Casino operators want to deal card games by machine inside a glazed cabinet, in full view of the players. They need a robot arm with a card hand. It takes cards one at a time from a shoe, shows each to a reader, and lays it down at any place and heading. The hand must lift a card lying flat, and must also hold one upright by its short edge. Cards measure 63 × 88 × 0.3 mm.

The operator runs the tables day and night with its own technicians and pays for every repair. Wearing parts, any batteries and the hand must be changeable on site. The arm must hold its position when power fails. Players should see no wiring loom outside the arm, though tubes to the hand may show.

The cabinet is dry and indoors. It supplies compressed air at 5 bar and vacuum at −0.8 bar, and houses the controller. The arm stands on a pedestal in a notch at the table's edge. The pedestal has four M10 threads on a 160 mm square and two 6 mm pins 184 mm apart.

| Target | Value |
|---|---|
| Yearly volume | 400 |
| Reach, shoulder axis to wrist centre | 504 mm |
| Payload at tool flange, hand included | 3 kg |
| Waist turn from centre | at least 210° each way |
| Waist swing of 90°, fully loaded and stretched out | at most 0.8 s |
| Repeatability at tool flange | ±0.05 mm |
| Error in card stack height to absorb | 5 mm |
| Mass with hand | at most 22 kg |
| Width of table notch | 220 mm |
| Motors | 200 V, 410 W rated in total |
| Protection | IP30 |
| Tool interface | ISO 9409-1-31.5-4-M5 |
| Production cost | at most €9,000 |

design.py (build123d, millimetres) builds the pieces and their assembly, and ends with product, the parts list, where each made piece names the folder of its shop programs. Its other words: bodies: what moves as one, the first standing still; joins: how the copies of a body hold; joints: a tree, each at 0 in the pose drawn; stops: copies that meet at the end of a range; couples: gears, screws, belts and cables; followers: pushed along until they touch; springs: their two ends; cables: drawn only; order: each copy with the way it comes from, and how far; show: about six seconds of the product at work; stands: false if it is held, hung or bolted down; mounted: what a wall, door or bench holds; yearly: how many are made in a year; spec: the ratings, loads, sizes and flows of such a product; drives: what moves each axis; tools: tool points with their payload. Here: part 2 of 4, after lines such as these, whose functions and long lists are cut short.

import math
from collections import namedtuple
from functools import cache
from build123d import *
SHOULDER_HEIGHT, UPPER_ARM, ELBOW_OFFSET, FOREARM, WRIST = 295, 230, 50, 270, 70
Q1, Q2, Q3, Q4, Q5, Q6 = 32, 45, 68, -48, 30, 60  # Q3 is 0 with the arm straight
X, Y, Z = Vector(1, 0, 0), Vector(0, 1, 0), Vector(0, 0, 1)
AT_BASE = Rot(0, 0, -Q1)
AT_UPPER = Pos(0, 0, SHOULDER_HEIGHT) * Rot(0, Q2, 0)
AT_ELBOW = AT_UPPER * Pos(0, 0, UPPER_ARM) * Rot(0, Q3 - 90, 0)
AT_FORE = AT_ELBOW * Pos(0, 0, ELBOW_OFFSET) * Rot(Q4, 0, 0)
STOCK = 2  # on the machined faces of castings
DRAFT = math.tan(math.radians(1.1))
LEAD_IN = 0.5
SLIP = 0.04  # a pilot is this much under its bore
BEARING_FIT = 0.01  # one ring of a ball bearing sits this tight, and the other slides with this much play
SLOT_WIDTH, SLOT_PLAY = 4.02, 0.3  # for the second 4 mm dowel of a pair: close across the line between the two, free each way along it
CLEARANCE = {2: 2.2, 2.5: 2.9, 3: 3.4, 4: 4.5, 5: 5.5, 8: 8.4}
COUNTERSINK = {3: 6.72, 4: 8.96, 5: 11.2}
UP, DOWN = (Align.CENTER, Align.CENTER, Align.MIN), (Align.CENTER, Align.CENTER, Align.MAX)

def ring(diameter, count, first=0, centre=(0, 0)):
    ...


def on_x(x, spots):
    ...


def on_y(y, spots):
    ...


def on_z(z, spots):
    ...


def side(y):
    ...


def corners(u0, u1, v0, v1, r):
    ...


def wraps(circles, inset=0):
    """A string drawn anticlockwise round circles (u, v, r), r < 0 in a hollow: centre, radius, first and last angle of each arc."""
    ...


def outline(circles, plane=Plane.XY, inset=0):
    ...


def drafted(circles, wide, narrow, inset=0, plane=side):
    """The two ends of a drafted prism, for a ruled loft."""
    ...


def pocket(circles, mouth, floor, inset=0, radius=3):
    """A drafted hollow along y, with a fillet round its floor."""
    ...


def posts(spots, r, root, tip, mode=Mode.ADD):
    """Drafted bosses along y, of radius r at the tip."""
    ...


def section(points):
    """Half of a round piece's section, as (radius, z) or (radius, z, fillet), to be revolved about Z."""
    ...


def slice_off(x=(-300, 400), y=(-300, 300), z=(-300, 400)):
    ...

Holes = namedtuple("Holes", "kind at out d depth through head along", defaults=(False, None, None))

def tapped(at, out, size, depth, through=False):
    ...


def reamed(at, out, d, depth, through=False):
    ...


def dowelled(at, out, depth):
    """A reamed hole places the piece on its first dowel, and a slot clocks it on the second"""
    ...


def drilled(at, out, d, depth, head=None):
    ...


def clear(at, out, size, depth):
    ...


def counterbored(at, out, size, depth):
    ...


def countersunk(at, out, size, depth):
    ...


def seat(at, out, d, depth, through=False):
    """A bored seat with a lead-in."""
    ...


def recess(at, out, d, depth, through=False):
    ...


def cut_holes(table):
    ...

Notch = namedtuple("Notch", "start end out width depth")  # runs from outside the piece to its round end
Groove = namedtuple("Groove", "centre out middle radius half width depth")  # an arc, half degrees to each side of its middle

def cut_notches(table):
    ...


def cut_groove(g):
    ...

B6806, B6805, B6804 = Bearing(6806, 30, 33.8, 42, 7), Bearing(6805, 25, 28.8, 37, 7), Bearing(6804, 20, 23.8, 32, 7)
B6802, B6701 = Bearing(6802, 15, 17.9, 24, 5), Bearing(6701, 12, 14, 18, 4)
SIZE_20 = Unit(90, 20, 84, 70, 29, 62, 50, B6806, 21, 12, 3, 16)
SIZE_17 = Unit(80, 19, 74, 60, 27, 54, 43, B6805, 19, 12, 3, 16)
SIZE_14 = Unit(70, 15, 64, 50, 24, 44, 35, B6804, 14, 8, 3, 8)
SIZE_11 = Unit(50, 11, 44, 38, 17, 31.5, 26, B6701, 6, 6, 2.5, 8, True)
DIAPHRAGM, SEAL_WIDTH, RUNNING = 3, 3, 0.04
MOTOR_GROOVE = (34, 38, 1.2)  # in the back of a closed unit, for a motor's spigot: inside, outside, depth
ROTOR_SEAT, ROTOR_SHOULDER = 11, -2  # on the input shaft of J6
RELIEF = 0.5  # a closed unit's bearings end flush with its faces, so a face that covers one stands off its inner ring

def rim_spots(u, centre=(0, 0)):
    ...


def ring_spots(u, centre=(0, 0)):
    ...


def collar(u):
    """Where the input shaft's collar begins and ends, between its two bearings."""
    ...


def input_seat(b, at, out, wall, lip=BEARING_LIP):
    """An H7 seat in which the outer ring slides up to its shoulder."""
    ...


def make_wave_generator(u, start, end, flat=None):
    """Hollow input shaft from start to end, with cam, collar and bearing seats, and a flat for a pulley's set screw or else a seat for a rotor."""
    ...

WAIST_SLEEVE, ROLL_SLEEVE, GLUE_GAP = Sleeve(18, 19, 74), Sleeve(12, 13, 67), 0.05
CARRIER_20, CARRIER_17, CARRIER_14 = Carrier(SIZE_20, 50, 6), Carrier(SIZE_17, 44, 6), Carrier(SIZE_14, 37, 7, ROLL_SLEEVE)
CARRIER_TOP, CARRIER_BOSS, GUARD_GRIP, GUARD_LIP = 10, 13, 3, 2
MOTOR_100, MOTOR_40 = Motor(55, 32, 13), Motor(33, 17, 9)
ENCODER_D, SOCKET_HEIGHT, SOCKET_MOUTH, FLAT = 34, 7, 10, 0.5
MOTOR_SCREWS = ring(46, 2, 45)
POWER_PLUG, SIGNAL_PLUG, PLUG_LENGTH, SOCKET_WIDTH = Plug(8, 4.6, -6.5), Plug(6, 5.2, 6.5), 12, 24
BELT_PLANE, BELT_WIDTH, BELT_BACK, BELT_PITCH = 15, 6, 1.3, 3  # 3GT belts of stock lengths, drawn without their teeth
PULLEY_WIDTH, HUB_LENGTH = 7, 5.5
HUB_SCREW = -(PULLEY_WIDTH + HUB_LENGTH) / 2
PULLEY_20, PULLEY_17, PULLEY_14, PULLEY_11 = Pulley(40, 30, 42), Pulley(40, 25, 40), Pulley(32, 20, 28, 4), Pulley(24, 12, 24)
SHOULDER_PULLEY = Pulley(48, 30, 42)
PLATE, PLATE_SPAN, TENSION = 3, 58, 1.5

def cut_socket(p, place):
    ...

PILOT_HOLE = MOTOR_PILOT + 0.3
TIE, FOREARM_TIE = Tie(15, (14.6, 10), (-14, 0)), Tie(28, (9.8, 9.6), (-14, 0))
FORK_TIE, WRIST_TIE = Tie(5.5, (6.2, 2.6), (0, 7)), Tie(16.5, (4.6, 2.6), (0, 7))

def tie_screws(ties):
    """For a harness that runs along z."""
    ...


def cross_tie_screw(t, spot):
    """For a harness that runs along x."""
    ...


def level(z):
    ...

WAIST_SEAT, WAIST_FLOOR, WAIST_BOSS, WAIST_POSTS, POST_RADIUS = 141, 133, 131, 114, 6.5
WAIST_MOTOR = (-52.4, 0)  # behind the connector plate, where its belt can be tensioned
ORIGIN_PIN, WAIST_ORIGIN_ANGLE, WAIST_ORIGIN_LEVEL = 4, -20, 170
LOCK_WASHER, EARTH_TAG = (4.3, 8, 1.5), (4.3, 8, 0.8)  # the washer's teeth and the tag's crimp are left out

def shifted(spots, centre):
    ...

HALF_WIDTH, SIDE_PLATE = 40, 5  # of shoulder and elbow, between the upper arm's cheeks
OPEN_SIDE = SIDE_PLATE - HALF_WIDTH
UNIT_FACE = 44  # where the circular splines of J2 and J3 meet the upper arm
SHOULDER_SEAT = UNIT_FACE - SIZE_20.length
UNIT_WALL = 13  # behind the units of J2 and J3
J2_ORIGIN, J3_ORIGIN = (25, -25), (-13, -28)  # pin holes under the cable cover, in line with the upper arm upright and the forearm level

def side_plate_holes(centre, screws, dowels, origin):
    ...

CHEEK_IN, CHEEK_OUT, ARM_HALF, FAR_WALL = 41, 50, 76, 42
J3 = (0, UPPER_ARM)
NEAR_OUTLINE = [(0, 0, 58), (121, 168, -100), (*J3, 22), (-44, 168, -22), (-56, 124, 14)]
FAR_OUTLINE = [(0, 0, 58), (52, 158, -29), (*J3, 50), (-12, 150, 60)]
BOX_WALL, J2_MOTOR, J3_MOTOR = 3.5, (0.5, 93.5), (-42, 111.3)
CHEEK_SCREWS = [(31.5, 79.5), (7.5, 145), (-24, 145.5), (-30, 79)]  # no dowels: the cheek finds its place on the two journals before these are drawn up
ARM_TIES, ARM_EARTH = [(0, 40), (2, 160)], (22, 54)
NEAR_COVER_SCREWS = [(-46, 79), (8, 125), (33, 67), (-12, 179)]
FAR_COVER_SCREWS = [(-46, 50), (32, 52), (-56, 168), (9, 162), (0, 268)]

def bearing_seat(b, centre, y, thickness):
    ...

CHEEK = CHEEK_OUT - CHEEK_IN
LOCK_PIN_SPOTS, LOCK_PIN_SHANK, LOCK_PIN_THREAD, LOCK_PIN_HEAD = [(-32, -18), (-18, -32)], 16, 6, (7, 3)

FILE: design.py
ARM_CHEEK_HOLES = [
    *bearing_seat(B6805, (0, 0), -CHEEK_IN, CHEEK), *bearing_seat(B6805, J3, -CHEEK_IN, CHEEK),
    *(recess(p, Y, ENCODER_D + 5, CHEEK, True) for p in on_y(-CHEEK_IN, [J2_MOTOR, J3_MOTOR])),
    clear(on_y(-CHEEK_IN, CHEEK_SCREWS), Y, 4, CHEEK),
    reamed(on_y(-CHEEK_IN, [J2_ORIGIN, *shifted([J3_ORIGIN], J3)]), Y, ORIGIN_PIN, CHEEK, True),
    tapped(on_y(-CHEEK_IN, [ARM_EARTH]), Y, 4, CHEEK, True),
    tapped(on_y(-CHEEK_IN, NEAR_COVER_SCREWS + tie_screws(ARM_TIES) + LOCK_PIN_SPOTS), Y, 3, CHEEK, True)]


def make_arm_cheek():
    with BuildPart() as part:
        extrude(outline(NEAR_OUTLINE, side(-CHEEK_IN)), CHEEK, dir=-Y)
        cut_holes(ARM_CHEEK_HOLES)
    return part.part


def make_locking_pin():
    """A shoulder screw; z = 0 is the shoulder's end, which bears on the cheek."""
    r, head, top = (ORIGIN_PIN - SLIP) / 2, LOCK_PIN_HEAD[0] / 2, LOCK_PIN_SHANK + LOCK_PIN_HEAD[1]
    with BuildPart() as part:
        revolve(section([(0, -LOCK_PIN_THREAD), (1.2, -LOCK_PIN_THREAD), (1.5, 0.3 - LOCK_PIN_THREAD), (1.5, 0), (r, 0), (r, LOCK_PIN_SHANK),
                         (head, LOCK_PIN_SHANK), (head, top), (0, top)]), Axis.Z)
        with BuildSketch(level(top)):
            RegularPolygon(1, 6, major_radius=False)
        extrude(amount=-1.5, mode=Mode.SUBTRACT)
    return part.part


# ---------------------------------------------------------------- elbow
ELBOW_TOP, ELBOW_FRONT, NECK_END, NECK_RADIUS, ELBOW_STEP = 95, 68, 78, 39, 46
J4 = (0, ELBOW_OFFSET)
ELBOW_BACK = [(-42, 83, 12), (-48, 66, 17), (-50, 46, 13)]
ELBOW_OUTLINE = [(0, 0, 45.5), (ELBOW_FRONT - 8, 10, 8), (ELBOW_FRONT - 6, ELBOW_TOP - 6, 6), *ELBOW_BACK]
ELBOW_POCKET = [(0, 0, 40), (42, 10, 5), (42, 84, 5), (-42, 83, 6.5), (-48, 66, 11.5), (-50, 46, 7.5)]
ELBOW_DEEP = [(-48, 50, 6), (0, 0, -46), (42, 32, 4.5), (42, 84, 4.5), (-42, 83, 6), (-48, 66, 11)]
ELBOW_PLATE = [(0, 0, 44.8), (ELBOW_STEP - 5.5, -0.5, 5), (ELBOW_STEP - 5.5, 87, 5), (-42, 81, 11), (-48, 66, 16.3), (-50, 46, 12.3)]
ELBOW_SCREWS, ELBOW_DOWELS = [(-55, 47), (22, 86), (-27, -28), (27, -28)], [(0, -39), (-12, 86)]
LIP_END, LIP_SEAT, HOOD_SCREWS = -24, 92, [(-36, -31), (52, -31)]
ROLL_SEAT, ELBOW_SEAT = 57, UNIT_FACE - SIZE_17.length
ELBOW_WALL, ELBOW_TIES, ELBOW_EARTH = ELBOW_SEAT - UNIT_WALL, [(-4, 28)], (-35, 40)
# Two blocks stop J3 just past the ends of its range: one meets the arm's far wall when straight, the other its cheek when folded,
# before the covers of a rolled forearm reach the upper arm.
STOP, STOP_HEIGHT, STOP_SPOT, STRAIGHT_STOP, FOLDED_STOP = 13, 9, (60, 8), -1, 160.3
STOP_BEVEL, STOP_BEVEL_ANGLE = 5, 21  # lies flat on the cheek in line with the screw, so that a blow does not turn the block
WALL_EDGE = wraps(FAR_OUTLINE)[2][4] + math.radians(STRAIGHT_STOP - 90)
STOP_OUT, STOP_ALONG = Vector(math.cos(WALL_EDGE), 0, math.sin(WALL_EDGE)), Vector(-math.sin(WALL_EDGE), 0, math.cos(WALL_EDGE))
FAR_STOP = STOP_OUT * (FAR_OUTLINE[2][2] + STOP / 2) + STOP_ALONG * 69 + Y * HALF_WIDTH
NECK_NOTCH = [Notch(*on_x(NECK_END, [(0, ELBOW_OFFSET - NECK_RADIUS + z) for z in (-4, 5)]), X, ORIGIN_PIN, 1.5)]  # J4's origin
ROLL_RIM_HOLES = [tapped(on_x(ROLL_SEAT, rim_spots(SIZE_14, J4)), X, 3, 13)]
ELBOW_HOLES = [
    seat(Y * HALF_WIDTH, Y, SIZE_17.flange, HALF_WIDTH - ELBOW_SEAT),
    *input_seat(B6805, Y * ELBOW_SEAT, Y, UNIT_WALL),
    tapped(on_y(ELBOW_SEAT, rim_spots(SIZE_17)), Y, 3, 10),
    tapped([FAR_STOP], Y, 4, 9),
    tapped(on_y(ELBOW_WALL, [ELBOW_EARTH]), -Y, 4, 7.5),
    tapped(on_y(OPEN_SIDE, ELBOW_SCREWS), -Y, 4, 8.5),
    reamed(on_y(OPEN_SIDE, ELBOW_DOWELS), -Y, 4, 7),
    tapped(on_y(ELBOW_WALL, tie_screws(ELBOW_TIES)), -Y, 3, 7),
    tapped(on_y(-HALF_WIDTH, [STOP_SPOT]), -Y, 4, 9),
    seat(on_x(NECK_END, [J4])[0], X, SIZE_14.flange, NECK_END - ROLL_SEAT),
    *input_seat(B6804, on_x(ROLL_SEAT, [J4])[0], X, 12, 0.9),  # the pulley passes this shoulder
    tapped(on_z(LIP_SEAT, HOOD_SCREWS), Z, 3, 6.5)]


@cache
def elbow_outside():
    far = HALF_WIDTH + STOCK
    with BuildPart() as part:
        with Locations(Plane(on_x(ELBOW_FRONT - 10, [J4])[0], z_dir=X)):
            Cylinder(NECK_RADIUS, NECK_END - ELBOW_FRONT + 14, align=UP)
        for way in (-1, 1):
            with Locations(Pos(NECK_END + 3, 0, ELBOW_OFFSET) * Rot(0, 0, way * 1.2) * Pos(10, 0, 0)):
                Box(20, 100, 100, mode=Mode.SUBTRACT)
        loft(drafted(ELBOW_OUTLINE, 0, far), ruled=True)
        loft(drafted(ELBOW_OUTLINE, 0, -far), ruled=True)
        with Locations(Plane(Y * far, z_dir=Y)):
            Cone(SIZE_17.flange / 2 - STOCK - 0.8, SIZE_17.flange / 2 - STOCK, far - ELBOW_SEAT - STOCK, align=DOWN, mode=Mode.SUBTRACT)
            Cone(14.5, 15.4, far - ELBOW_WALL, align=DOWN, mode=Mode.SUBTRACT)
    return part.part


@cache
def elbow_room():
    with BuildPart() as part:
        loft(drafted(ELBOW_POCKET, -HALF_WIDTH - STOCK, ELBOW_WALL), ruled=True)
        add(pocket(ELBOW_DEEP, ELBOW_WALL, HALF_WIDTH - 5, 0.7))
        posts(ELBOW_SCREWS + ELBOW_DOWELS + [(HOOD_SCREWS[0][0], 86), (FAR_STOP.X, FAR_STOP.Z)], 5, HALF_WIDTH - 4, -HALF_WIDTH - STOCK, Mode.SUBTRACT)
    return part.part


def elbow_core(length=0):
    with BuildPart() as part:
        with Locations(Plane(on_x(ROLL_SEAT + STOCK, [J4])[0], z_dir=X)):
            Cylinder(SIZE_14.flange / 2 - STOCK, NECK_END - ROLL_SEAT + 2 + length, align=UP)
    return part.part


def make_elbow():
    with BuildPart() as part:
        add(elbow_outside())
        add(elbow_room(), mode=Mode.SUBTRACT)
        add(elbow_core(), mode=Mode.SUBTRACT)
        slice_off(y=(HALF_WIDTH, 100))
        slice_off(y=(-100, -HALF_WIDTH))
        slice_off(x=(-100, ELBOW_STEP), y=(-100, OPEN_SIDE))
        slice_off(x=(NECK_END, 200))
        slice_off(y=(-100, LIP_END + 0.5), z=(LIP_SEAT, 200))
        cut_notches(NECK_NOTCH)
        cut_holes(ELBOW_HOLES + ROLL_RIM_HOLES)
    return part.part


ROLL_MOTOR, ROLL_FLANGE, BRACKET, BRACKET_BEND = (-66.2, 62), 24, 2, 2
BRACKET_FOOT, BRACKET_HALF, BRACKET_END = -4, 22, -88
EAR_FACE, EAR_END, EAR_Y, EAR_SPOT, CLINCH_HOLE = 34.15, 42, (-57, -46), (36, -51.5), 4.2  # the ear that the cover's third screw goes into
BRACKET_SCREWS = [(4, ROLL_MOTOR[1] - 12), (4, ROLL_MOTOR[1] + 12)]
ELBOW_WINDOWS = [corners(14, ELBOW_STEP + 8, 38, 76, 4.5), corners(-46, -7, 35, 76, 6)]  # for fingers, to the J4 pulley and to tie and earth screw
ELBOW_PLATE_HOLES = [*side_plate_holes((0, 0), ELBOW_SCREWS, ELBOW_DOWELS, J3_ORIGIN), tapped(on_y(OPEN_SIDE, BRACKET_SCREWS), Y, 3, SIDE_PLATE, True)]


def make_elbow_plate():
    with BuildPart() as part:
        extrude(outline(ELBOW_PLATE, side(OPEN_SIDE)), SIDE_PLATE, dir=-Y)
        for window in ELBOW_WINDOWS:
            extrude(outline(window, side(OPEN_SIDE)), SIDE_PLATE, dir=-Y, mode=Mode.SUBTRACT)
        cut_holes(ELBOW_PLATE_HOLES)
    return part.part


BRACKET_SLOTS = [(ROLL_MOTOR, PILOT_HOLE), *((s, CLEARANCE[4]) for s in shifted(MOTOR_SCREWS, ROLL_MOTOR))]


def make_motor_bracket():
    x, y = ROLL_FLANGE, -HALF_WIDTH
    with BuildPart() as part:
        with BuildSketch(level(ROLL_MOTOR[1])) as angle:
            Polygon((BRACKET_FOOT, y), (BRACKET_FOOT, y - BRACKET), (x, y - BRACKET), (x, BRACKET_END), (x + BRACKET, BRACKET_END), (x + BRACKET, y), align=None)
            fillet(angle.vertices().sort_by_distance((x, y - BRACKET))[0], BRACKET_BEND)
            fillet(angle.vertices().sort_by_distance((x + BRACKET, y))[0], BRACKET_BEND + BRACKET)
        extrude(amount=BRACKET_HALF, both=True)
        with BuildSketch(side(EAR_Y[1])) as ear:
            top, face = ROLL_MOTOR[1] - BRACKET_HALF, EAR_FACE + BRACKET
            Polygon((x, top), (x, EAR_FACE), (EAR_END, EAR_FACE), (EAR_END, face), (x + BRACKET, face), (x + BRACKET, top), align=None)
            fillet(ear.vertices().sort_by_distance((x + BRACKET, face))[0], BRACKET_BEND)
            fillet(ear.vertices().sort_by_distance((x, EAR_FACE))[0], BRACKET_BEND + BRACKET)
        extrude(amount=EAR_Y[1] - EAR_Y[0])
        with BuildSketch(Plane.YZ.offset(x)):
            for spot, d in BRACKET_SLOTS:
                with Locations(spot):
                    SlotCenterToCenter(TENSION, d)
        extrude(amount=BRACKET, mode=Mode.SUBTRACT)
        cut_holes([clear(on_y(y, BRACKET_SCREWS), Y, 3, BRACKET), drilled(on_z(EAR_FACE, [EAR_SPOT]), -Z, CLINCH_HOLE, BRACKET)])
    return part.part


def make_clinch_nut():
    with BuildPart() as part:
        revolve(section([(1.5, -0.9), (CLINCH_HOLE / 2, -0.9), (CLINCH_HOLE / 2, 0), (3.15, 0), (3.15, 1.5), (1.5, 1.5)]), Axis.Z)
    return part.part


STOP_HOLES = [drilled([Z * STOP_HEIGHT], Z, 4.3, STOP_HEIGHT, (7.5, 4.5))]  # M4, close fit of ISO 273
AT_BEVEL = Pos(STOP_BEVEL - STOP / 2, -STOP / 2) * Rot(0, 0, -STOP_BEVEL_ANGLE)


def make_elbow_stop():
    with BuildPart() as part:
        Box(STOP, STOP, STOP_HEIGHT, align=UP)
        with Locations(AT_BEVEL):
            Box(STOP, STOP, STOP_HEIGHT, align=(Align.CENTER, Align.MAX, Align.MIN), mode=Mode.SUBTRACT)
        cut_holes(STOP_HOLES)
    return part.part


# ---------------------------------------------------------------- forearm
FORE_BACK, FORK_ROOT, PRONG_IN, PRONG_OUT, FORE_HALF, PRONG_CAST = 79, 200, 27.5, 34, 46, 28
J5, ROLL_FACE, BACK_WALL, PITCH_FACE = (FOREARM, 0), ROLL_SEAT + SIZE_14.length, 88, 29.5
FORE_OUTLINE = [(FORE_BACK + 6, -41.5, 6), (205, -7.5, 40), (*J5, 42), (205, 7.5, 40), (FORE_BACK + 6, 41.5, 6)]
FORE_CAST = [(FORE_BACK + 3, -41.5, 6), *FORE_OUTLINE[1:4], (FORE_BACK + 3, 41.5, 6)]
FORE_BOX = corners(FORE_BACK - STOCK, FORK_ROOT, -46.45, 46.45, 5)
FORE_POCKET = corners(BACK_WALL - 3, FORK_ROOT - 4, -42.5, 42.5, 5)
PITCH_MOTOR, FORK_FACE = (151.5, 0), 207.5  # the prong's inner face is milled from FORK_FACE on
FORE_SCREWS, FORE_DOWELS = [(x, z) for x in (104, 193) for z in (-40, 40)], [(148, -40.5), (148, 40.5)]
FORE_COVER_SCREWS = [(88, -38.5), (88, 38.5), (235, -34), (235, 34)]
UNION_SPOTS, STRIP_SPOT, STRIP_SCREWS = [(123, -20), (123, 20)], (94, 0), [(0, -19), (0, 19)]
CONNECTOR, CONNECTOR_SPOT, CONNECTOR_SCREW = (26, SOCKET_WIDTH, 8), (208, 0), [(0, 16)]
FOREARM_TIE_SPOT, FORK_TIE_SPOT, FOREARM_EARTH = (103, 0), (244, 0), (186, -26)
BACK_NOTCH = [Notch(*on_x(FORE_BACK, [(0, -FORE_HALF - 5), (0, 4 - NECK_RADIUS)]), -X, ORIGIN_PIN, 1.5)]  # J4's origin
FOREARM_HOLES = [
    seat(X * FORE_BACK, -X, SIZE_14.face, ROLL_FACE - FORE_BACK),
    seat(X * ROLL_FACE, -X, CARRIER_14.spigot, CARRIER_14.wall, True),
    clear(on_x(ROLL_FACE, ring_spots(SIZE_14)), -X, 3, BACK_WALL - ROLL_FACE),
    seat(on_y(PRONG_CAST, [J5])[0], -Y, SIZE_11.face, PITCH_FACE - PRONG_CAST),
    recess(on_y(PRONG_OUT, [J5])[0], Y, 25.5, PRONG_OUT - PRONG_CAST, True),
    clear(on_y(PRONG_OUT, ring_spots(SIZE_11, J5)), Y, SIZE_11.screw, PRONG_OUT - PRONG_CAST),
    tapped(on_y(PRONG_OUT, cross_tie_screw(FOREARM_TIE, FOREARM_TIE_SPOT)), Y, 3, PRONG_OUT - PRONG_CAST, True),
    recess(on_y(PRONG_OUT, [PITCH_MOTOR])[0], Y, 26, PRONG_OUT - PRONG_IN, True),
    drilled(on_y(PRONG_OUT, [(PITCH_MOTOR[0] + u, -v) for u, v in MOTOR_SCREWS]), Y, 11, PRONG_OUT - PRONG_IN),
    tapped(on_y(PRONG_OUT, ring(PLATE_SPAN, 2, 0, PITCH_MOTOR)), Y, 4, PRONG_OUT - PRONG_IN, True),
    tapped(on_y(PRONG_OUT, UNION_SPOTS), Y, 8, PRONG_OUT - PRONG_IN + STOCK, True),
    tapped(on_y(PRONG_OUT, FORE_COVER_SCREWS[:2]), Y, 3, 7),
    tapped(on_y(PRONG_OUT, FORE_COVER_SCREWS[2:]), Y, 3, PRONG_OUT - PRONG_CAST + STOCK, True),
    tapped(on_y(-PRONG_IN, FORE_SCREWS), -Y, 4, 7.5),
    reamed(on_y(-PRONG_IN, FORE_DOWELS), -Y, 4, 6)]
ACCESS_D, ACCESS_SPOTS = 6, on_x(FORK_ROOT + 1.5, ring_spots(SIZE_14))
ACCESS_HOLES = [drilled(ACCESS_SPOTS, X, ACCESS_D, 8)]  # for the driver, to the J4 screws
MOTOR_PAD = corners(PITCH_MOTOR[0] - 37.5, PITCH_MOTOR[0] + 35, -22, 22, 8)
CARRIER_PAD_HALF = 27


@cache
def forearm_casting():
    back, tip = PRONG_OUT + STOCK, -PRONG_IN - STOCK
    with BuildPart() as part:
        loft(drafted(FORE_CAST, back, PRONG_CAST - STOCK, -0.2), ruled=True)
        loft(drafted(FORE_BOX, PRONG_CAST, tip, (tip - PRONG_CAST) * DRAFT), ruled=True)
        add(pocket(FORE_POCKET, tip, PRONG_CAST), mode=Mode.SUBTRACT)
        posts(FORE_SCREWS + FORE_DOWELS + FORE_COVER_SCREWS[:2], 4.5, PRONG_CAST, tip)
        loft(drafted(MOTOR_PAD, PRONG_CAST, PRONG_IN - STOCK), ruled=True)
        loft(drafted(corners(FORE_BACK + 1, BACK_WALL + 2.7, -CARRIER_PAD_HALF, CARRIER_PAD_HALF, 3), PRONG_CAST, tip), ruled=True)  # pad under the screw heads
    return part.part


def make_forearm():
    with BuildPart() as part:
        add(forearm_casting())
        slice_off(y=(PRONG_OUT, 100))
        slice_off(y=(-100, -PRONG_IN))
        slice_off(x=(0, FORE_BACK))
        slice_off(x=(FORK_FACE, 400), y=(-100, PRONG_CAST))
        slice_off(x=(BACK_WALL, FORK_ROOT - 10), y=(-100, PRONG_IN), z=(-28, 28))
        cut_notches(BACK_NOTCH)
        cut_holes(FOREARM_HOLES + ACCESS_HOLES)
    return part.part


def make_plug():
    with BuildPart() as part:
        revolve(section([(0, -4), (ACCESS_D / 2 - 0.4, -4), (ACCESS_D / 2 + 0.15, -3), (ACCESS_D / 2 + 0.15, 0), (4, 0), (3.6, 0.8), (0, 1)]), Axis.Z)
    return part.part


PRONG = PRONG_OUT - PRONG_IN
LUG, LUG_RADIUS = (20, 31), 6  # of the wrist; one has the hole for J5's origin pin
PITCH_GROOVE = Groove(on_y(-PRONG_IN, [J5])[0], Y, -X, 27, 120, 5, 3.5)  # a 4 mm pin in the wrist meets its ends at 121 each way
FORE_CHEEK_HOLES = [
    *bearing_seat(B6802, J5, -PRONG_IN, PRONG),
    recess(on_y(-PRONG_IN, [PITCH_MOTOR])[0], Y, ENCODER_D + 5, PRONG, True),
    recess(on_y(-PRONG_IN, [(115, 0)])[0], Y, 26, PRONG, True),
    recess(on_y(-PRONG_IN, ring(PLATE_SPAN, 1, 0, PITCH_MOTOR))[0], Y, 9, PRONG, True),  # for the key, to set the J5 belt
    clear(on_y(-PRONG_IN, FORE_SCREWS), Y, 4, PRONG),
    *dowelled(on_y(-PRONG_IN, FORE_DOWELS), Y, PRONG),
    reamed(on_y(-PRONG_IN, shifted([LUG], J5)), Y, ORIGIN_PIN, PRONG, True),
    tapped(on_y(-PRONG_IN, [FOREARM_EARTH]), Y, 4, PRONG, True),
    tapped(on_y(-PRONG_IN, FORE_COVER_SCREWS + shifted(STRIP_SCREWS, STRIP_SPOT) + shifted(CONNECTOR_SCREW, CONNECTOR_SPOT)
                + cross_tie_screw(FORK_TIE, FORK_TIE_SPOT)), Y, 3, PRONG, True)]


def make_forearm_cheek():
    with BuildPart() as part:
        extrude(outline(FORE_OUTLINE, side(-PRONG_IN)), PRONG, dir=-Y)
        cut_groove(PITCH_GROOVE)
        cut_holes(FORE_CHEEK_HOLES)
    return part.part


STRIP_SOCKET = Pos(5.5, 0, 4) * Rot(180, 0, 0)


def make_hand_socket():
    """Two keyed sockets for the hand's signals, on one strip; the harness plugs into its side."""
    with BuildPart() as part:
        extrude(outline(corners(-5.5, 5.5, -23, 23, 2)), 8)
        with Locations(on_z(8, [(0, -9.5), (0, 9.5)])):
            Box(6, 10, 5, align=DOWN, mode=Mode.SUBTRACT)
        cut_socket(SIGNAL_PLUG, STRIP_SOCKET)
        cut_holes([counterbored(on_z(8, STRIP_SCREWS), Z, 3, 8)])
    return part.part


def connector_socket(p, end):
    """end is -1 toward the elbow and 1 toward the wrist."""
    return Pos(end * CONNECTOR[0] / 2, p.offset, CONNECTOR[2] / 2) * Rot(180, 0, 90 - 90 * end)


def make_wrist_connector():
    """Couples the two plugs of J6's leads to those of the harness."""
    with BuildPart() as part:
        Box(*CONNECTOR, align=UP)
        extrude(outline(corners(-4, 4, 0, CONNECTOR_SCREW[0][1] + 4, 2)), 2)
        for p in (POWER_PLUG, SIGNAL_PLUG):
            for end in (-1, 1):
                cut_socket(p, connector_socket(p, end))
        cut_holes([clear(on_z(2, CONNECTOR_SCREW), Z, 3, 2)])
    return part.part


# ---------------------------------------------------------------- wrist
WRIST_HALF, WRIST_RADIUS, NOSE_RADIUS, NOSE_START, NOSE_END = 27, 33, 31, 26, 64
# J6 is a cartridge: unit, motor, brake and encoder are built and tried on the bench, and the unit's rim screws hold it in the nose.
TWIST_SEAT, CASE_SEAT, CASE_BACK, CASE_FLOOR, CASE_D = 45, 42.5, 27.5, 30.5, MOTOR_GROOVE[1]
STATOR_D, STATOR_LENGTH, STATOR_BORE, ROTOR_D, LEAD_WAY = 35, 12, 22.6, 22, -13
STATOR_SEAT = TWIST_SEAT + ROTOR_SHOULDER - STATOR_LENGTH
BRAKE_D, BRAKE_LENGTH, BRAKE_SCREWS, DISC_D, DISC_LEVEL, READER_LENGTH = 20, 8, ring(16.4, 2, 90), 12.8, 6, 5
BRAKE_SEAT = CASE_BACK - BRAKE_LENGTH
READER_SEAT, STUB_D, STUB_END, MAGNET = BRAKE_SEAT - READER_LENGTH, 7, BRAKE_SEAT - 1, (4, 2)
PITCH_SEAT, CAP_D, CAP, CAP_BORE = PITCH_FACE - SIZE_11.length, 42, 4, 11
CAP_SCREWS = ring(33, 4, 45)
PITCH_RELIEF_D, PITCH_RELIEF = 22, PITCH_SEAT - RELIEF
WRIST_FLOOR, WRIST_TIE_SPOT, WRIST_EARTH, PITCH_PIN_DEPTH = 6, (6, 0), (-8.7, 0), 6.5
WRIST_OUTLINE = [(0, 0, WRIST_RADIUS), (LUG[0], -LUG[1], LUG_RADIUS), (NOSE_END - 1, 1 - WRIST_RADIUS, 1), (NOSE_END - 1, WRIST_RADIUS - 1, 1), (*LUG, LUG_RADIUS)]
LUG_THREADS = [(y, z) for y in (-14, 14) for z in (-32, 32)]  # for a tool's hose clips
NOSE_NOTCHES = [Notch(*on_x(NOSE_END, ends), X, ORIGIN_PIN, 4) for ends in zip(ring(2 * NOSE_RADIUS + 6, 4, 45), ring(SIZE_11.flange - 2, 4, 45))]  # one is J6's origin
WRIST_HOLES = [
    seat(Y * WRIST_HALF, Y, SIZE_11.flange, WRIST_HALF - PITCH_SEAT),
    recess(Y * PITCH_SEAT, Y, PITCH_RELIEF_D, RELIEF),
    tapped(on_y(PITCH_SEAT, rim_spots(SIZE_11)), Y, 2.5, 6),
    seat(Y * -WRIST_HALF, -Y, CAP_D, CAP),
    recess(Y * (CAP - WRIST_HALF), -Y, 26, WRIST_HALF - CAP + WRIST_FLOOR),
    tapped(on_y(CAP - WRIST_HALF, CAP_SCREWS), -Y, 3, 7),
    reamed(on_y(-WRIST_HALF, [(-PITCH_GROOVE.radius, 0), LUG]), -Y, 4, PITCH_PIN_DEPTH),
    seat(X * NOSE_END, X, SIZE_11.flange, NOSE_END - CASE_SEAT),
    recess(X * CASE_SEAT, X, CASE_D + 0.4, CASE_SEAT - CASE_BACK + 0.3),
    tapped(on_x(NOSE_START, LUG_THREADS), X, 5, 6),
    drilled(on_x(CASE_BACK, [(LEAD_WAY, 0)]), X, 7, CASE_BACK - 8)]
WRIST_DEEP_HOLES = [
    tapped(on_y(PITCH_RELIEF, cross_tie_screw(WRIST_TIE, WRIST_TIE_SPOT)), Y, 3, PITCH_RELIEF - WRIST_FLOOR, True),
    tapped(on_y(PITCH_RELIEF, [WRIST_EARTH]), Y, 4, PITCH_RELIEF - WRIST_FLOOR, True),
    tapped(on_x(CASE_SEAT, rim_spots(SIZE_11)), X, 2.5, 7.5)]
BRAKE_ROOM = [recess(X * CASE_BACK, X, BRAKE_D + 0.6, CASE_BACK - 10)]  # the leads' plugs go through here, and the leads then lie in the way beside it


def make_wrist_housing():
    with BuildPart() as part:
        extrude(outline(WRIST_OUTLINE, side(0)), WRIST_HALF, both=True)
        with BuildSketch(Plane.YZ.offset(NOSE_START)):
            Circle(2 * NOSE_RADIUS)
            Circle(NOSE_RADIUS, mode=Mode.SUBTRACT)
        extrude(amount=NOSE_END, mode=Mode.SUBTRACT)
        cut_holes(WRIST_HOLES + WRIST_DEEP_HOLES + BRAKE_ROOM)
        cut_notches(NOSE_NOTCHES)
    return part.part


# The 6802's inner ring slides on the cap, 0.3 mm off a shoulder that keeps the outer ring from the cap's face
CAP_SHOULDER, CAP_SHOULDER_D = 0.2, 17
CAP_PROFILE = [(CAP_BORE / 2, -CAP), ((CAP_D - SLIP) / 2 - 0.3, -CAP), ((CAP_D - SLIP) / 2, 0.3 - CAP), ((CAP_D - SLIP) / 2, 0),
               (B6802.inner / 2, 0), (CAP_SHOULDER_D / 2, CAP_SHOULDER), ((B6802.bore - BEARING_FIT) / 2, CAP_SHOULDER),
               ((B6802.bore - BEARING_FIT) / 2, 5.6), (B6802.bore / 2 - 0.4, 6), (CAP_BORE / 2 + 0.5, 6), (CAP_BORE / 2, 5.5)]
CAP_HOLES = [countersunk(on_z(0, CAP_SCREWS), Z, 3, CAP)]


def make_wrist_cap():
    with BuildPart() as part:
        revolve(section(CAP_PROFILE), Axis.Z)
        cut_holes(CAP_HOLES)
    return part.part


CASE_R, CASE_RIM, CASE_BORE, CASE_END = (CASE_D - SLIP) / 2, (SIZE_11.flange - SLIP) / 2, (STATOR_D + GLUE_GAP) / 2, TWIST_SEAT + 1
CASE_PROFILE = [(4.5, CASE_BACK), (CASE_R - LEAD_IN, CASE_BACK), (CASE_R, CASE_BACK + LEAD_IN), (CASE_R, CASE_SEAT), (CASE_RIM, CASE_SEAT), (CASE_RIM, TWIST_SEAT),
                (CASE_R, TWIST_SEAT), (CASE_R, CASE_END - 0.3), (CASE_R - 0.3, CASE_END), (CASE_BORE + 0.3, CASE_END), (CASE_BORE, CASE_END - 0.3),
                (CASE_BORE, STATOR_SEAT), (CASE_BORE - 1.5, STATOR_SEAT), (CASE_BORE - 1.5, CASE_FLOOR), (4.5, CASE_FLOOR)]
CASE_HOLES = [clear(on_z(CASE_SEAT, rim_spots(SIZE_11)), -Z, 2.5, TWIST_SEAT - CASE_SEAT),
              tapped(on_z(CASE_BACK, BRAKE_SCREWS), -Z, 2, CASE_FLOOR - CASE_BACK, True),
              drilled(on_z(CASE_BACK, [(LEAD_WAY, 0)]), -Z, 4, CASE_FLOOR - CASE_BACK, (5, 0))]


def make_twist_case():
    with BuildPart() as part:
        revolve(section(CASE_PROFILE), Axis.Z)
        cut_holes(CASE_HOLES)
    return part.part


# Pressed into the input shaft, so that the encoder's magnet turns with the rotor without play; non-magnetic, so that the brake's field stays off it.
STUB_SHANK, STUB_COLLAR, STUB_TIP = SIZE_11.bore / 2 + 0.01, STATOR_SEAT - 1.5, STATOR_SEAT + 9
STUB_PROFILE = [(0, STUB_END), (STUB_D / 2 - 0.3, STUB_END), (STUB_D / 2, STUB_END + 0.3), (STUB_D / 2, STUB_COLLAR), (4.25, STUB_COLLAR), (4.25, STATOR_SEAT),
                (STUB_SHANK, STATOR_SEAT), (STUB_SHANK, STUB_TIP - LEAD_IN), (STUB_SHANK - LEAD_IN, STUB_TIP), (0, STUB_TIP)]
MAGNET_POCKET = recess(Z * STUB_END, -Z, MAGNET[0] + GLUE_GAP, MAGNET[1])


def make_twist_stub():
    with BuildPart() as part:
        revolve(section(STUB_PROFILE), Axis.Z)
        slice_off(x=(STUB_D / 2 - FLAT, STUB_D), z=(0, CASE_BACK))
        cut_holes([MAGNET_POCKET])
    return part.part


def make_twist_brake():
    with BuildPart() as part:
        Cylinder(BRAKE_D / 2, BRAKE_LENGTH, align=UP)
        cut_holes([drilled([Z * BRAKE_LENGTH], Z, STUB_D + 0.6, BRAKE_LENGTH), recess(Z * (DISC_LEVEL + 1.1), Z, DISC_D + 0.4, 1.2),
                   clear(on_z(BRAKE_LENGTH, BRAKE_SCREWS), Z, 2, BRAKE_LENGTH)])
    return part.part


def make_twist_brake_disc():
    """Floats on the stub's flat."""
    with BuildPart() as part:
        with BuildSketch(level(DISC_LEVEL)):
            Circle(DISC_D / 2)
            Circle((STUB_D + SLIP) / 2, mode=Mode.SUBTRACT)
            with Locations(((STUB_D + SLIP) / 2, 0)):
                Rectangle(2 * FLAT, STUB_D - 2)
        extrude(amount=1)
    return part.part


def make_twist_encoder():
    with BuildPart() as part:
        Cylinder(BRAKE_D / 2, READER_LENGTH, align=UP)
        cut_holes([recess(Z * READER_LENGTH, Z, STUB_D + 2, 1.5), clear(on_z(READER_LENGTH, BRAKE_SCREWS), Z, 2, READER_LENGTH)])
    return part.part


def make_disc(d, height):
    with BuildPart() as part:
        Cylinder(d / 2, height, align=UP)
    return part.part


# ISO 9409-1-31.5-4-M5: pilot 40 h8, bore 20 H7, pin 5 H7; z = 0 is the tool face
TOOL_PILOT, TOOL_BORE, TOOL_CIRCLE, FLANGE_COLLAR = 40, 20, 31.5, 48
FLANGE_THICK, FLANGE_RELIEF_D = WRIST - TWIST_SEAT - SIZE_11.length, 17

TOOL_SCREWS, TOOL_PIN = ring(TOOL_CIRCLE, 4, 45), ring(TOOL_CIRCLE, 1)
FLANGE_PROFILE = [(0, RELIEF - FLANGE_THICK), (FLANGE_RELIEF_D / 2, RELIEF - FLANGE_THICK), (FLANGE_RELIEF_D / 2, -FLANGE_THICK),
                  (SIZE_11.face / 2, -FLANGE_THICK), (SIZE_11.face / 2, -FLANGE_THICK - 2), (FLANGE_COLLAR / 2, -FLANGE_THICK - 2),
                  (FLANGE_COLLAR / 2, NOSE_END - WRIST), (TOOL_PILOT / 2 - 0.01, NOSE_END - WRIST), (TOOL_PILOT / 2 - 0.01, -LEAD_IN), (TOOL_PILOT / 2 - LEAD_IN, 0),
                  (TOOL_BORE / 2 + LEAD_IN, 0), (TOOL_BORE / 2, -LEAD_IN), (TOOL_BORE / 2, -6), (0, -6)]
FLANGE_HOLES = [tapped(on_z(0, TOOL_SCREWS), Z, 5, FLANGE_THICK, True), reamed(on_z(0, TOOL_PIN), Z, 5, FLANGE_THICK, True),
                counterbored(on_z(0, ring_spots(SIZE_11)), Z, SIZE_11.screw, FLANGE_THICK)]
FLANGE_NOTCH = [Notch(*on_z(NOSE_END - WRIST, ring(FLANGE_COLLAR + 6, 1, 45) + ring(FLANGE_COLLAR - 3, 1, 45)), Z, ORIGIN_PIN, 1.5)]  # J6's origin


def make_tool_flange():
    with BuildPart() as part:
        revolve(section(FLANGE_PROFILE), Axis.Z)
        cut_notches(FLANGE_NOTCH)
        cut_holes(FLANGE_HOLES)
    return part.part


# ---------------------------------------------------------------- moulded covers
Cover = namedtuple("Cover", "outline rim top wall edge screws windows ports props", defaults=((), (), ()))
WELL, WELL_FLOOR, PORT_D, PROP_D = 6.4, 2.5, 11, 2.4
NEAR_COVER = Cover(NEAR_OUTLINE, -CHEEK_OUT, -ARM_HALF, 2.5, 5, NEAR_COVER_SCREWS)
FAR_COVER = Cover(FAR_OUTLINE, CHEEK_OUT, ARM_HALF, 2.5, 5, FAR_COVER_SCREWS)
SOCKET_COVER = Cover(FORE_OUTLINE, -PRONG_OUT, -FORE_HALF, 2, 5, FORE_COVER_SCREWS, [corners(STRIP_SPOT[0] - 6.5, STRIP_SPOT[0] + 6.5, -25, 25, 4)])
BELT_COVER = Cover(FORE_OUTLINE, PRONG_OUT, FORE_HALF + 1.5, 2, 8, FORE_COVER_SCREWS, ports=UNION_SPOTS, props=[(170, 0), (240, 0)])  # the props keep it off the belt
HOOD_OUTLINE = [(-40, 41, 10), (53, 40, 9), (53, ELBOW_TOP - 9, 9), *ELBOW_BACK]
HOOD, HOOD_UNDER = Cover(HOOD_OUTLINE, LIP_END, -91.5, 2.5, 6, []), 31.45
LIP_SPAN, LIP_UNDER, SHUT_OFF = (-49, 59), LIP_SEAT + 0.1, math.tan(math.radians(4))  # the lip's ends lean, so that the mould shuts at an angle
HOOD_HOLES = [clear(on_z(ELBOW_TOP, HOOD_SCREWS), Z, 3, 4), clear(on_z(HOOD_UNDER - 0.5, [EAR_SPOT]), -Z, 3, 4)]


def tray(c, inset):
    """A cover's outside, or with the wall as inset the room in it."""
    way = math.copysign(1, c.top)
    with BuildPart() as part:
        loft(drafted(c.outline, c.rim, c.top - way * inset, inset), ruled=True)
        fillet(part.edges().group_by(Axis.Y)[0 if way < 0 else -1], c.edge - inset)
    return part.part


def screw_boss(height):
    r, root = WELL / 2 + 1.6, WELL / 2 + 1.6 + height * DRAFT
    with BuildPart(mode=Mode.PRIVATE) as part:
        revolve(section([(0, 0), (r, 0), (root, height, 0.8), (root + 1, height), (root + 1, height + 1), (0, height + 1)]), Axis.Z)
    return part.part


def cover_room(c):
    way, depth = math.copysign(1, c.top), abs(c.top - c.rim)
    with BuildPart() as part:
        add(tray(c, c.wall))
        if c.screws:
            with Locations([Plane(p, z_dir=Y * way).location for p in on_y(c.rim, c.screws)]):
                add(screw_boss(depth - c.wall), mode=Mode.SUBTRACT)
        if c.props:
            posts(c.props, PROP_D / 2, c.top, c.rim, Mode.SUBTRACT)
    return part.part


def make_cover(c):
    way, depth = math.copysign(1, c.top), abs(c.top - c.rim) - WELL_FLOOR
    with BuildPart() as part:
        add(tray(c, 0))
        add(cover_room(c), mode=Mode.SUBTRACT)
        with Locations([Plane(p, z_dir=Y * way).location for p in on_y(c.top, c.screws)]):
            Cone(WELL / 2, WELL / 2 + depth * DRAFT, depth, align=DOWN, mode=Mode.SUBTRACT)
        cut_holes([clear(on_y(c.rim, c.screws), Y * -way, 3, WELL_FLOOR)])
        for window in c.windows:
            loft(drafted(window, c.top, c.top - way * c.wall), ruled=True, mode=Mode.SUBTRACT)
        if c.ports:
            posts(c.ports, PORT_D / 2, c.top, c.top - way * c.wall, Mode.SUBTRACT)
    return part.part


def under_hood():
    """What the elbow takes out of the cover's rim: all but the lip."""
    with BuildPart(mode=Mode.PRIVATE) as part:
        with Locations(Y * -HALF_WIDTH):
            Box(200, HALF_WIDTH + LIP_END, 240, align=(Align.CENTER, Align.MIN, Align.CENTER))
        for run in (0, HALF_WIDTH + LIP_END):
            with BuildSketch(side(run - HALF_WIDTH)):
                with Locations((sum(LIP_SPAN) / 2, LIP_UNDER + run * DRAFT)):
                    Rectangle(LIP_SPAN[1] - LIP_SPAN[0] - 2 * run * SHUT_OFF, 10, align=(Align.CENTER, Align.MIN))
        loft(ruled=True, mode=Mode.SUBTRACT)
    return part.part


def hood_moulding():
    with BuildPart() as part:
        add(tray(HOOD, 0))
        add(cover_room(HOOD), mode=Mode.SUBTRACT)
        add(under_hood(), mode=Mode.SUBTRACT)
    return part.part


def make_elbow_cover():
    with BuildPart() as part:
        add(hood_moulding())
        cut_holes(HOOD_HOLES)
    return part.part


# ---------------------------------------------------------------- card hand; x runs out from the tool face
HAND_D, HAND_PLATE, HAND_SPIGOT = 68, 6, 5.5  # the spigot centres the plate before the pin meets its slot
HAND_SLOT = 5.02  # clocks the plate on the 5 mm pin of ISO 9409-1, and leaves it free toward the spigot
HOLDER_SCREWS, BLOCK_SCREWS = [(23, -7), (23, 7)], [(-23, -9), (-23, 4)]
HAND_PROFILE = [(0, -HAND_SPIGOT), ((TOOL_BORE - SLIP) / 2 - LEAD_IN, -HAND_SPIGOT), ((TOOL_BORE - SLIP) / 2, LEAD_IN - HAND_SPIGOT), ((TOOL_BORE - SLIP) / 2, 0),
                (HAND_D / 2, 0), (HAND_D / 2, HAND_PLATE - 1), (HAND_D / 2 - 1, HAND_PLATE), (0, HAND_PLATE)]
HAND_HOLES = [countersunk(on_z(HAND_PLATE, TOOL_SCREWS), Z, 5, HAND_PLATE), Holes("slot", on_z(0, TOOL_PIN), -Z, HAND_SLOT, HAND_PLATE, True, along=X * SLOT_PLAY),
              tapped(on_z(HAND_PLATE, HOLDER_SCREWS), Z, 4, HAND_PLATE, True), countersunk(on_z(0, BLOCK_SCREWS), -Z, 3, HAND_PLATE)]


def make_hand_plate():
    with BuildPart() as part:
        revolve(section(HAND_PROFILE), Axis.Z)
        cut_holes(HAND_HOLES)
    return part.part


GRIPPER_BACK, GRIPPER_FRONT, GRIPPER_HALF, GUIDE_END, JAW_END, JAW_IN, JAW_OUT, JAW_STROKE = 14, 50, 8, 56, 68, 2, 6, 1.7  # 0.3 of each jaw's 2 is left to pinch the card
# The side threads of a size 10 gripper (MHZ2-10) stand either side of its cylinder: two M3, 16 apart, 23 from its back
GRIPPER_SCREWS, JAW_SCREWS, PORT = [(GRIPPER_BACK + 23, z) for z in (-8, 8)], [(59.5, 0), (65, 0)], Vector(30, 0, -11.5)
HOLDER_HALF, HOLDER_LEG, HOLDER_NECK, HOLDER_STEP, HOLDER_HEAD = 12, 7, 5, 17, 32  # its neck lets a ball-end key at the hand's four screws, so that the hand comes off whole
HOLDER_OUTLINE = [(HAND_PLATE + 1, GRIPPER_HALF + 1, 1), (41, GRIPPER_HALF + 1, 1), (40, GRIPPER_HALF + HOLDER_LEG - 2, 2),
                  (HAND_PLATE + HOLDER_LEG + 4.2, GRIPPER_HALF + HOLDER_LEG + 4.2, -4.2), (HAND_PLATE + HOLDER_LEG - 1, 28, 1), (HAND_PLATE + 1, 28, 1)]
HOLDER_HOLES = [clear(on_x(HAND_PLATE + HOLDER_LEG, HOLDER_SCREWS), X, 4, HOLDER_LEG), clear(on_y(GRIPPER_HALF + HOLDER_LEG, GRIPPER_SCREWS), Y, 3, HOLDER_LEG)]
GRIPPER_THREADS = [tapped(on_y(GRIPPER_HALF, GRIPPER_SCREWS), Y, 3, 6.5, True), tapped([PORT], -Z, 5, 5, True)]
JAW_THREADS = [tapped(on_z(JAW_OUT, JAW_SCREWS), Z, 2.5, JAW_OUT - JAW_IN, True)]


def make_gripper_holder():
    with BuildPart() as part:
        extrude(outline(HOLDER_OUTLINE), HOLDER_HALF, both=True)
        slice_off(x=(0, HOLDER_HEAD), y=(0, HOLDER_STEP), z=(HOLDER_NECK, 20))
        slice_off(x=(0, HOLDER_HEAD), y=(0, HOLDER_STEP), z=(-20, -HOLDER_NECK))
        cut_holes(HOLDER_HOLES)
    return part.part


def make_gripper_body():
    with BuildPart() as part:
        extrude(outline(corners(-GRIPPER_HALF, GRIPPER_HALF, PORT.Z, -PORT.Z, 1.5), Plane.YZ.offset(GRIPPER_BACK)), GRIPPER_FRONT - GRIPPER_BACK, dir=X)
        with Locations(((GRIPPER_FRONT + GUIDE_END) / 2, 0, 0)):
            Box(GUIDE_END - GRIPPER_FRONT, 12, 26)
        slice_off(x=(GUIDE_END - 4, GUIDE_END - 2), y=(-4.03, 4.03), z=(-JAW_OUT - JAW_STROKE, JAW_OUT + JAW_STROKE))
        slice_off(x=(GUIDE_END - 2, GUIDE_END), y=(-2.53, 2.53), z=(-JAW_OUT - JAW_STROKE, JAW_OUT + JAW_STROKE))
        cut_holes(GRIPPER_THREADS)
    return part.part


@cache
def make_gripper_jaw():
    with BuildPart() as part:
        with Locations((GUIDE_END - 3, 0, JAW_IN)):
            Box(1.94, 8, JAW_OUT - JAW_IN, align=UP)
        with Locations(((GUIDE_END - 3 + JAW_END) / 2, 0, JAW_IN)):
            Box(JAW_END - GUIDE_END + 3, 5, JAW_OUT - JAW_IN, align=UP)
        cut_holes(JAW_THREADS)
    return part.part


CARD, CARD_START, FINGER_TIP, FINGER_HALF, FINGER_BACK = (88, 63, 0.3), 82, 100, 3, 10
FINGER_OUTLINE = [(GUIDE_END + 1.3, JAW_OUT + 0.5, 0.5), (JAW_END + 1.5, JAW_OUT - 3.2, -3.2), (CARD_START - 2, CARD[2] / 2 + 3, 3),
                  (FINGER_TIP - 1, CARD[2] / 2 + 1, 1), (CARD_START + 3, 8.5, -5), (JAW_END + 2, FINGER_BACK - 3, 3), (GUIDE_END + 1.3, FINGER_BACK - 0.5, 0.5)]
FINGER_HOLES = [clear(on_z(FINGER_BACK, JAW_SCREWS), Z, 2.5, FINGER_BACK - JAW_OUT)]


@cache
def make_finger():
    with BuildPart() as part:
        extrude(outline(FINGER_OUTLINE, side(0)), FINGER_HALF, both=True)
        cut_holes(FINGER_HOLES)
    return part.part


def make_card():
    with BuildPart() as part:
        extrude(outline(corners(0, CARD[0], -CARD[1] / 2, CARD[1] / 2, 3)), CARD[2] / 2, both=True)
    return part.part


BLOCK_X, BLOCK_Y, BLOCK_Z = (HAND_PLATE, 31), (-28, -18), (-15, 10)
LINK, LINK_PIVOT, LINK_ANGLE, LINK_SLOT, TAB_FACE, TAB_END, TAB_Z = 4, (18, 0), -50, (-3, 50), 62, -51, (-57, -38)
STEM_SPOT = (-43, -47.5)


def along_link(distance):
    return ring(2 * distance, 1, LINK_ANGLE, LINK_PIVOT)[0]


LINK_SCREWS = [LINK_PIVOT, along_link(12)]  # the slot lets the cup be set up to 3 further out
LINK_OUTLINE = [(*LINK_PIVOT, 9), (TAB_FACE - 9, TAB_Z[0] + 4, 4), (TAB_FACE + 30, TAB_Z[0] + 4, 4), (TAB_FACE + 30, TAB_Z[1] - 4, 4), (TAB_FACE - LINK, TAB_Z[1] + 3, -3)]
BLOCK_HOLES = [tapped(on_x(HAND_PLATE, BLOCK_SCREWS), -X, 3, 7), tapped(on_y(BLOCK_Y[0], LINK_SCREWS), -Y, 4, BLOCK_Y[1] - BLOCK_Y[0], True)]
STEM_HOLE = [clear(on_x(TAB_FACE + LINK, [STEM_SPOT]), X, 8, LINK)]


def make_link_block():
    with BuildPart() as part:
        with Locations((BLOCK_X[0], BLOCK_Y[0], BLOCK_Z[0])):
            Box(*(b - a for a, b in (BLOCK_X, BLOCK_Y, BLOCK_Z)), align=Align.MIN)
        cut_holes(BLOCK_HOLES)
    return part.part


def make_stem_link():
    y, x = BLOCK_Y[0], TAB_FACE - LINK
    with BuildPart() as part:
        extrude(outline(LINK_OUTLINE, side(y)), LINK, dir=-Y)
        slice_off(x=(x, 200))
        with BuildSketch(level(TAB_Z[0])):
            with BuildLine():
                RadiusArc((x, y), (x + 2 * LINK, y - 2 * LINK), 2 * LINK)
                Polyline((x + 2 * LINK, y - 2 * LINK), (x + 2 * LINK, TAB_END), (x + LINK, TAB_END), (x + LINK, y - 2 * LINK))
                RadiusArc((x + LINK, y - 2 * LINK), (x, y - LINK), -LINK)
                Line((x, y - LINK), (x, y))
            make_face()
        extrude(amount=TAB_Z[1] - TAB_Z[0], dir=Z)
        with BuildSketch(side(y)):
            with Locations(along_link(sum(LINK_SLOT) / 2)):
                SlotCenterToCenter(LINK_SLOT[1] - LINK_SLOT[0], CLEARANCE[4], rotation=LINK_ANGLE)
        extrude(amount=LINK, mode=Mode.SUBTRACT)
        cut_holes(STEM_HOLE)
    return part.part


# A spring buffer: the stem slides in a barrel, and takes up 6 mm of error in the stack's height. z = 0 is the collar that bears on the link
STEM_D, STEM_WAIST, STEM_LENGTH, STEM_STROKE, BARREL_TAIL, BARREL_NOSE = 5.5, 4, 52, 6, -10, 7
STEM_SHOULDER, SPRING_SEAT, STEM_HEAD, STEM_TAIL, STEM_SPRING = 3, -8, -11.5, -16.5, (4.2, 4.9)


def make_stem_barrel():
    front, back, step = STEM_D / 2 + RUNNING, STEM_WAIST / 2 + RUNNING, STEM_SHOULDER - STEM_STROKE
    with BuildPart() as part:
        revolve(section([(back, BARREL_TAIL), (4, BARREL_TAIL), (4, 0), (5.5, 0), (5.5, 3), (3.8, 3), (3.8, BARREL_NOSE), (front, BARREL_NOSE),
                         (front, step), (2.5, step), (2.5, SPRING_SEAT), (back, SPRING_SEAT)]), Axis.Z)
    return part.part


def make_stem():
    """A barb holds the cup."""
    with BuildPart() as part:
        revolve(section([(1.25, STEM_TAIL), (2.5, STEM_TAIL), (2.5, STEM_HEAD), (3.2, STEM_HEAD), (3.2, BARREL_TAIL), (STEM_WAIST / 2, BARREL_TAIL),
                         (STEM_WAIST / 2, STEM_SHOULDER), (STEM_D / 2, STEM_SHOULDER), (STEM_D / 2, STEM_LENGTH - 4), (2, STEM_LENGTH - 4),
                         (2, STEM_LENGTH - 2), (2.4, STEM_LENGTH - 2), (1.9, STEM_LENGTH), (1.25, STEM_LENGTH)]), Axis.Z)
    return part.part


def make_cup():
    with BuildPart() as part:
        revolve(section([(1.9, 0), (3.6, 0), (3.6, 4.5), (7, 7.5), (7, 8), (6.2, 8), (1.9, 5)]), Axis.Z)
    return part.part


def make_fitting(female):
    """Push-in fitting for 4 mm tube; z = 0 is its seat."""
    mouth = [(1.25, 6), (2.5, 6), (2.5, 0)] if female else [(1.25, 5), (1.25, -4), (2.5, -4), (2.5, 0)]
    with BuildPart() as part:
        revolve(section([*mouth, (4.5, 0), (4.5, 12), (3, 12), (3, 13.5), (4.2, 13.5), (4.2, 15), (2, 15), (2, 7)]), Axis.Z)
    return part.part


# ---------------------------------------------------------------- screws, pins and nuts
# Cap screws are grade 12.9. The reducers' M3 take 2 N m; they have 8 mm of thread or more in the castings, whose A356 comes in the T6 temper.
# All screws but those of the covers, the earth screws and the locking pins get medium thread locker.
HEADS = {"Cap screw": ("ISO4762", {2: 3.8, 2.5: 4.5, 3: 5.5, 4: 7, 5: 8.5}), "Button screw": ("ISO7380", {2.5: 4.7, 3: 5.7, 4: 7.6}),
         "Countersunk screw": ("ISO10642", COUNTERSINK), "Set screw": ("ISO4026", {3: 3, 4: 4, 5: 5})}


@cache
def make_screw(name):
    kind, size = name.rsplit(" M", 1)
    d, length = map(float, size.split("x"))
    r, head = d / 2, HEADS[kind][1][d] / 2
    top = {"Cap screw": [(r, 0), (head, 0), (head, 0.9 * d), (0.9 * head, d), (0, d)],
           "Button screw": [(r, 0), (head, 0), (head, 0.1 * d), (0.75 * head, 0.38 * d), (0.42 * head, 0.55 * d), (0, 0.55 * d)],
           "Countersunk screw": [(r, r - head), (head, 0), (0, 0)], "Set screw": [(r, 0), (0, 0)]}[kind]
    with BuildPart() as part:
        revolve(section([(0, -length), (0.78 * r, -length), (r, 0.12 * d - length), *top]), Axis.Z)
        with BuildSketch(level(top[-1][1])):
            RegularPolygon(d * (0.4 if kind == "Cap screw" else 0.25 if kind == "Set screw" else 0.31), 6, major_radius=False)
        extrude(amount=-0.45 * d, mode=Mode.SUBTRACT)
    return part.part


@cache
def make_dowel(d, length):
    with BuildPart() as part:
        Cylinder(d / 2, length, align=UP)
        chamfer(part.edges().filter_by(GeomType.CIRCLE), d / 10)
    return part.part


def make_nut(d, across):
    with BuildPart() as part:
        with BuildSketch():
            RegularPolygon(across / 2, 6, major_radius=False)
            Circle(d / 2, mode=Mode.SUBTRACT)
        extrude(amount=d / 2)
    return part.part


# ---------------------------------------------------------------- where each copy stands
Copy = namedtuple("Copy", "name piece body tag place")
COPIES = []


def put(piece, body, place, tag=None):
    COPIES.append(Copy(f"{piece}-{sum(c.piece == piece for c in COPIES) + 1}", piece, body, tag or piece, place))


def facing(at, out, across=None):
    return Plane(at, x_dir=across, z_dir=out).location


def put_all(piece, body, frame, at, out, tag):
    for p in at:
        put(piece, body, frame * facing(p, out), tag)


def placed(piece, shape):
    return [c.place * shape for c in COPIES if c.piece == piece]


def named(*tags):
    return [c.name for tag in tags for c in COPIES if c.tag == tag]


def part_of(tag, word):
    return next(c.name for c in COPIES if c.tag == tag and word in c.piece)


# Each belt drive: the link that carries it, its unit, the bodies of flexspline and circular spline, and its motor.
Drive = namedtuple("Drive", "name link frame size unit seat flex_body ring_body shaft pulley motor power flange pinion")
DRIVES = [
    Drive("Waist", "base", AT_BASE, 20, SIZE_20, facing(Z * WAIST_SEAT, Z, X), "base", "shoulder", -15, PULLEY_20,
          MOTOR_100, 100, facing(on_z(WAIST_POSTS - PLATE, [WAIST_MOTOR])[0], Z, -Y), 32),
    Drive("Shoulder", "upper arm", AT_UPPER, 20, SIZE_20, facing(Y * SHOULDER_SEAT, Y, X), "shoulder", "upper arm", 50, SHOULDER_PULLEY,
          MOTOR_100, 100, facing(on_y(CHEEK_OUT, [J2_MOTOR])[0], Y, -Z), 20),
    Drive("Elbow", "upper arm", AT_UPPER, 17, SIZE_17, facing(on_y(ELBOW_SEAT, [J3])[0], Y, X), "elbow", "upper arm", 48, PULLEY_17,
          MOTOR_100, 100, facing(on_y(CHEEK_OUT, [J3_MOTOR])[0], Y, -Z), 32),
    Drive("Roll", "elbow", AT_ELBOW, 14, SIZE_14, facing(on_x(ROLL_SEAT, [J4])[0], X, Y), "elbow", "forearm", -18, PULLEY_14,
          MOTOR_40, 40, facing(on_x(ROLL_FLANGE, [ROLL_MOTOR])[0], X, Y), 20),
    Drive("Pitch", "forearm", AT_FORE, 11, SIZE_11, facing(on_y(PITCH_SEAT, [J5])[0], Y, X), "wrist", "forearm", 27, PULLEY_11,
          MOTOR_40, 40, facing(on_y(PRONG_IN - PLATE, [PITCH_MOTOR])[0], Y, -X), 20)]
WAIST, SHOULDER, ELBOW, ROLL, PITCH_DRIVE = DRIVES


def spot(place, x=0, y=0, z=0):
    return (place * Pos(x, y, z)).position


def way(place, local=Z):
    return spot(place, *local) - place.position


def belt_frame(d):
    """Origin in the middle of the driven pulley, x toward the motor."""
    centre = spot(d.seat, z=d.shaft)
    return facing(centre, way(d.seat), spot(d.flange, z=BELT_PLANE) - centre)


def centre_distance(d):
    return (spot(d.flange, z=BELT_PLANE) - spot(d.seat, z=d.shaft)).length


def hub_way(d):
    """Where the pulley's hub points along the unit's axis."""
    return 1 if d is ROLL else -1


def make_input_shaft(d):
    u, (first, last) = d.unit, collar(d.unit)
    ends = (first - u.bearing.width + 0.5, last + u.bearing.width - 0.5, d.shaft - hub_way(d) * PULLEY_WIDTH / 2, d.shaft + hub_way(d) * (PULLEY_WIDTH / 2 + HUB_LENGTH))
    return make_wave_generator(u, min(ends), max(ends), d.shaft - hub_way(d) * HUB_SCREW)


RIM_SCREW = {"Waist": "M3x28", "Shoulder": "M3x28", "Elbow": "M3x28", "Roll": "M3x25", "Pitch": "M2.5x16", "Twist": "M2.5x20"}
TURNED = {"Waist": (0, Q1), "Shoulder": (-Q2, 0), "Elbow": (Q3 - 90, 0), "Roll": (0, Q4), "Pitch": (Q5, 0), "Twist": (0, Q6)}


def put_bearing(b, place, inner_body, outer_body, tag):
    put(f"Inner ring {b.number}", inner_body, place, tag)
    put(f"Outer ring {b.number}", outer_body, place, tag)


def put_unit(name, size, u, place, flex_body, ring_body):
    flex, spline = (place * Rot(0, 0, angle) for angle in TURNED[name])
    b, shaft, (first, last) = u.bearing, f"{name.lower()} input", collar(u)
    for piece in ("Flexspline", "Output bearing", "Lip seal"):
        put(f"{piece} {size}", flex_body, flex, f"{name} unit")
    put(f"Circular spline {size}", ring_body, spline, f"{name} unit")
    put(f"{name} wave generator", shaft, place, f"{name} unit")
    for end, z, body in (("back", first - b.width, flex_body), ("front", last, ring_body)):
        put_bearing(b, place * Pos(0, 0, z), shaft, body, f"{name} unit" if u.closed else f"{name} {end} bearing")
    put_all(f"Cap screw {RIM_SCREW[name]}", flex_body, flex, on_z(u.rim, rim_spots(u)), Z, f"{name} rim screws")
    if not u.closed:
        put(f"Wave washer {b.number}", ring_body, place * Pos(0, 0, last + b.width), f"{name} wave washer")
    if name in ("Shoulder", "Elbow", "Roll"):
        put(f"Carrier {size}", ring_body, spline * Pos(0, 0, u.length), f"{name} carrier")
        put_all("Cap screw M3x16", ring_body, spline, on_z(u.length + CARRIER_TOP, ring_spots(u)), Z, f"{name} ring screws")


def put_earth(body, place, screw="Button screw M4x8"):
    put("Lock washer", body, place, f"{body} earth washer")
    put("Earth tag", body, place * Pos(0, 0, LOCK_WASHER[2]), f"{body} earth tag")
    put(screw, body, place * Pos(0, 0, LOCK_WASHER[2] + EARTH_TAG[2]), f"{body} earth screw")
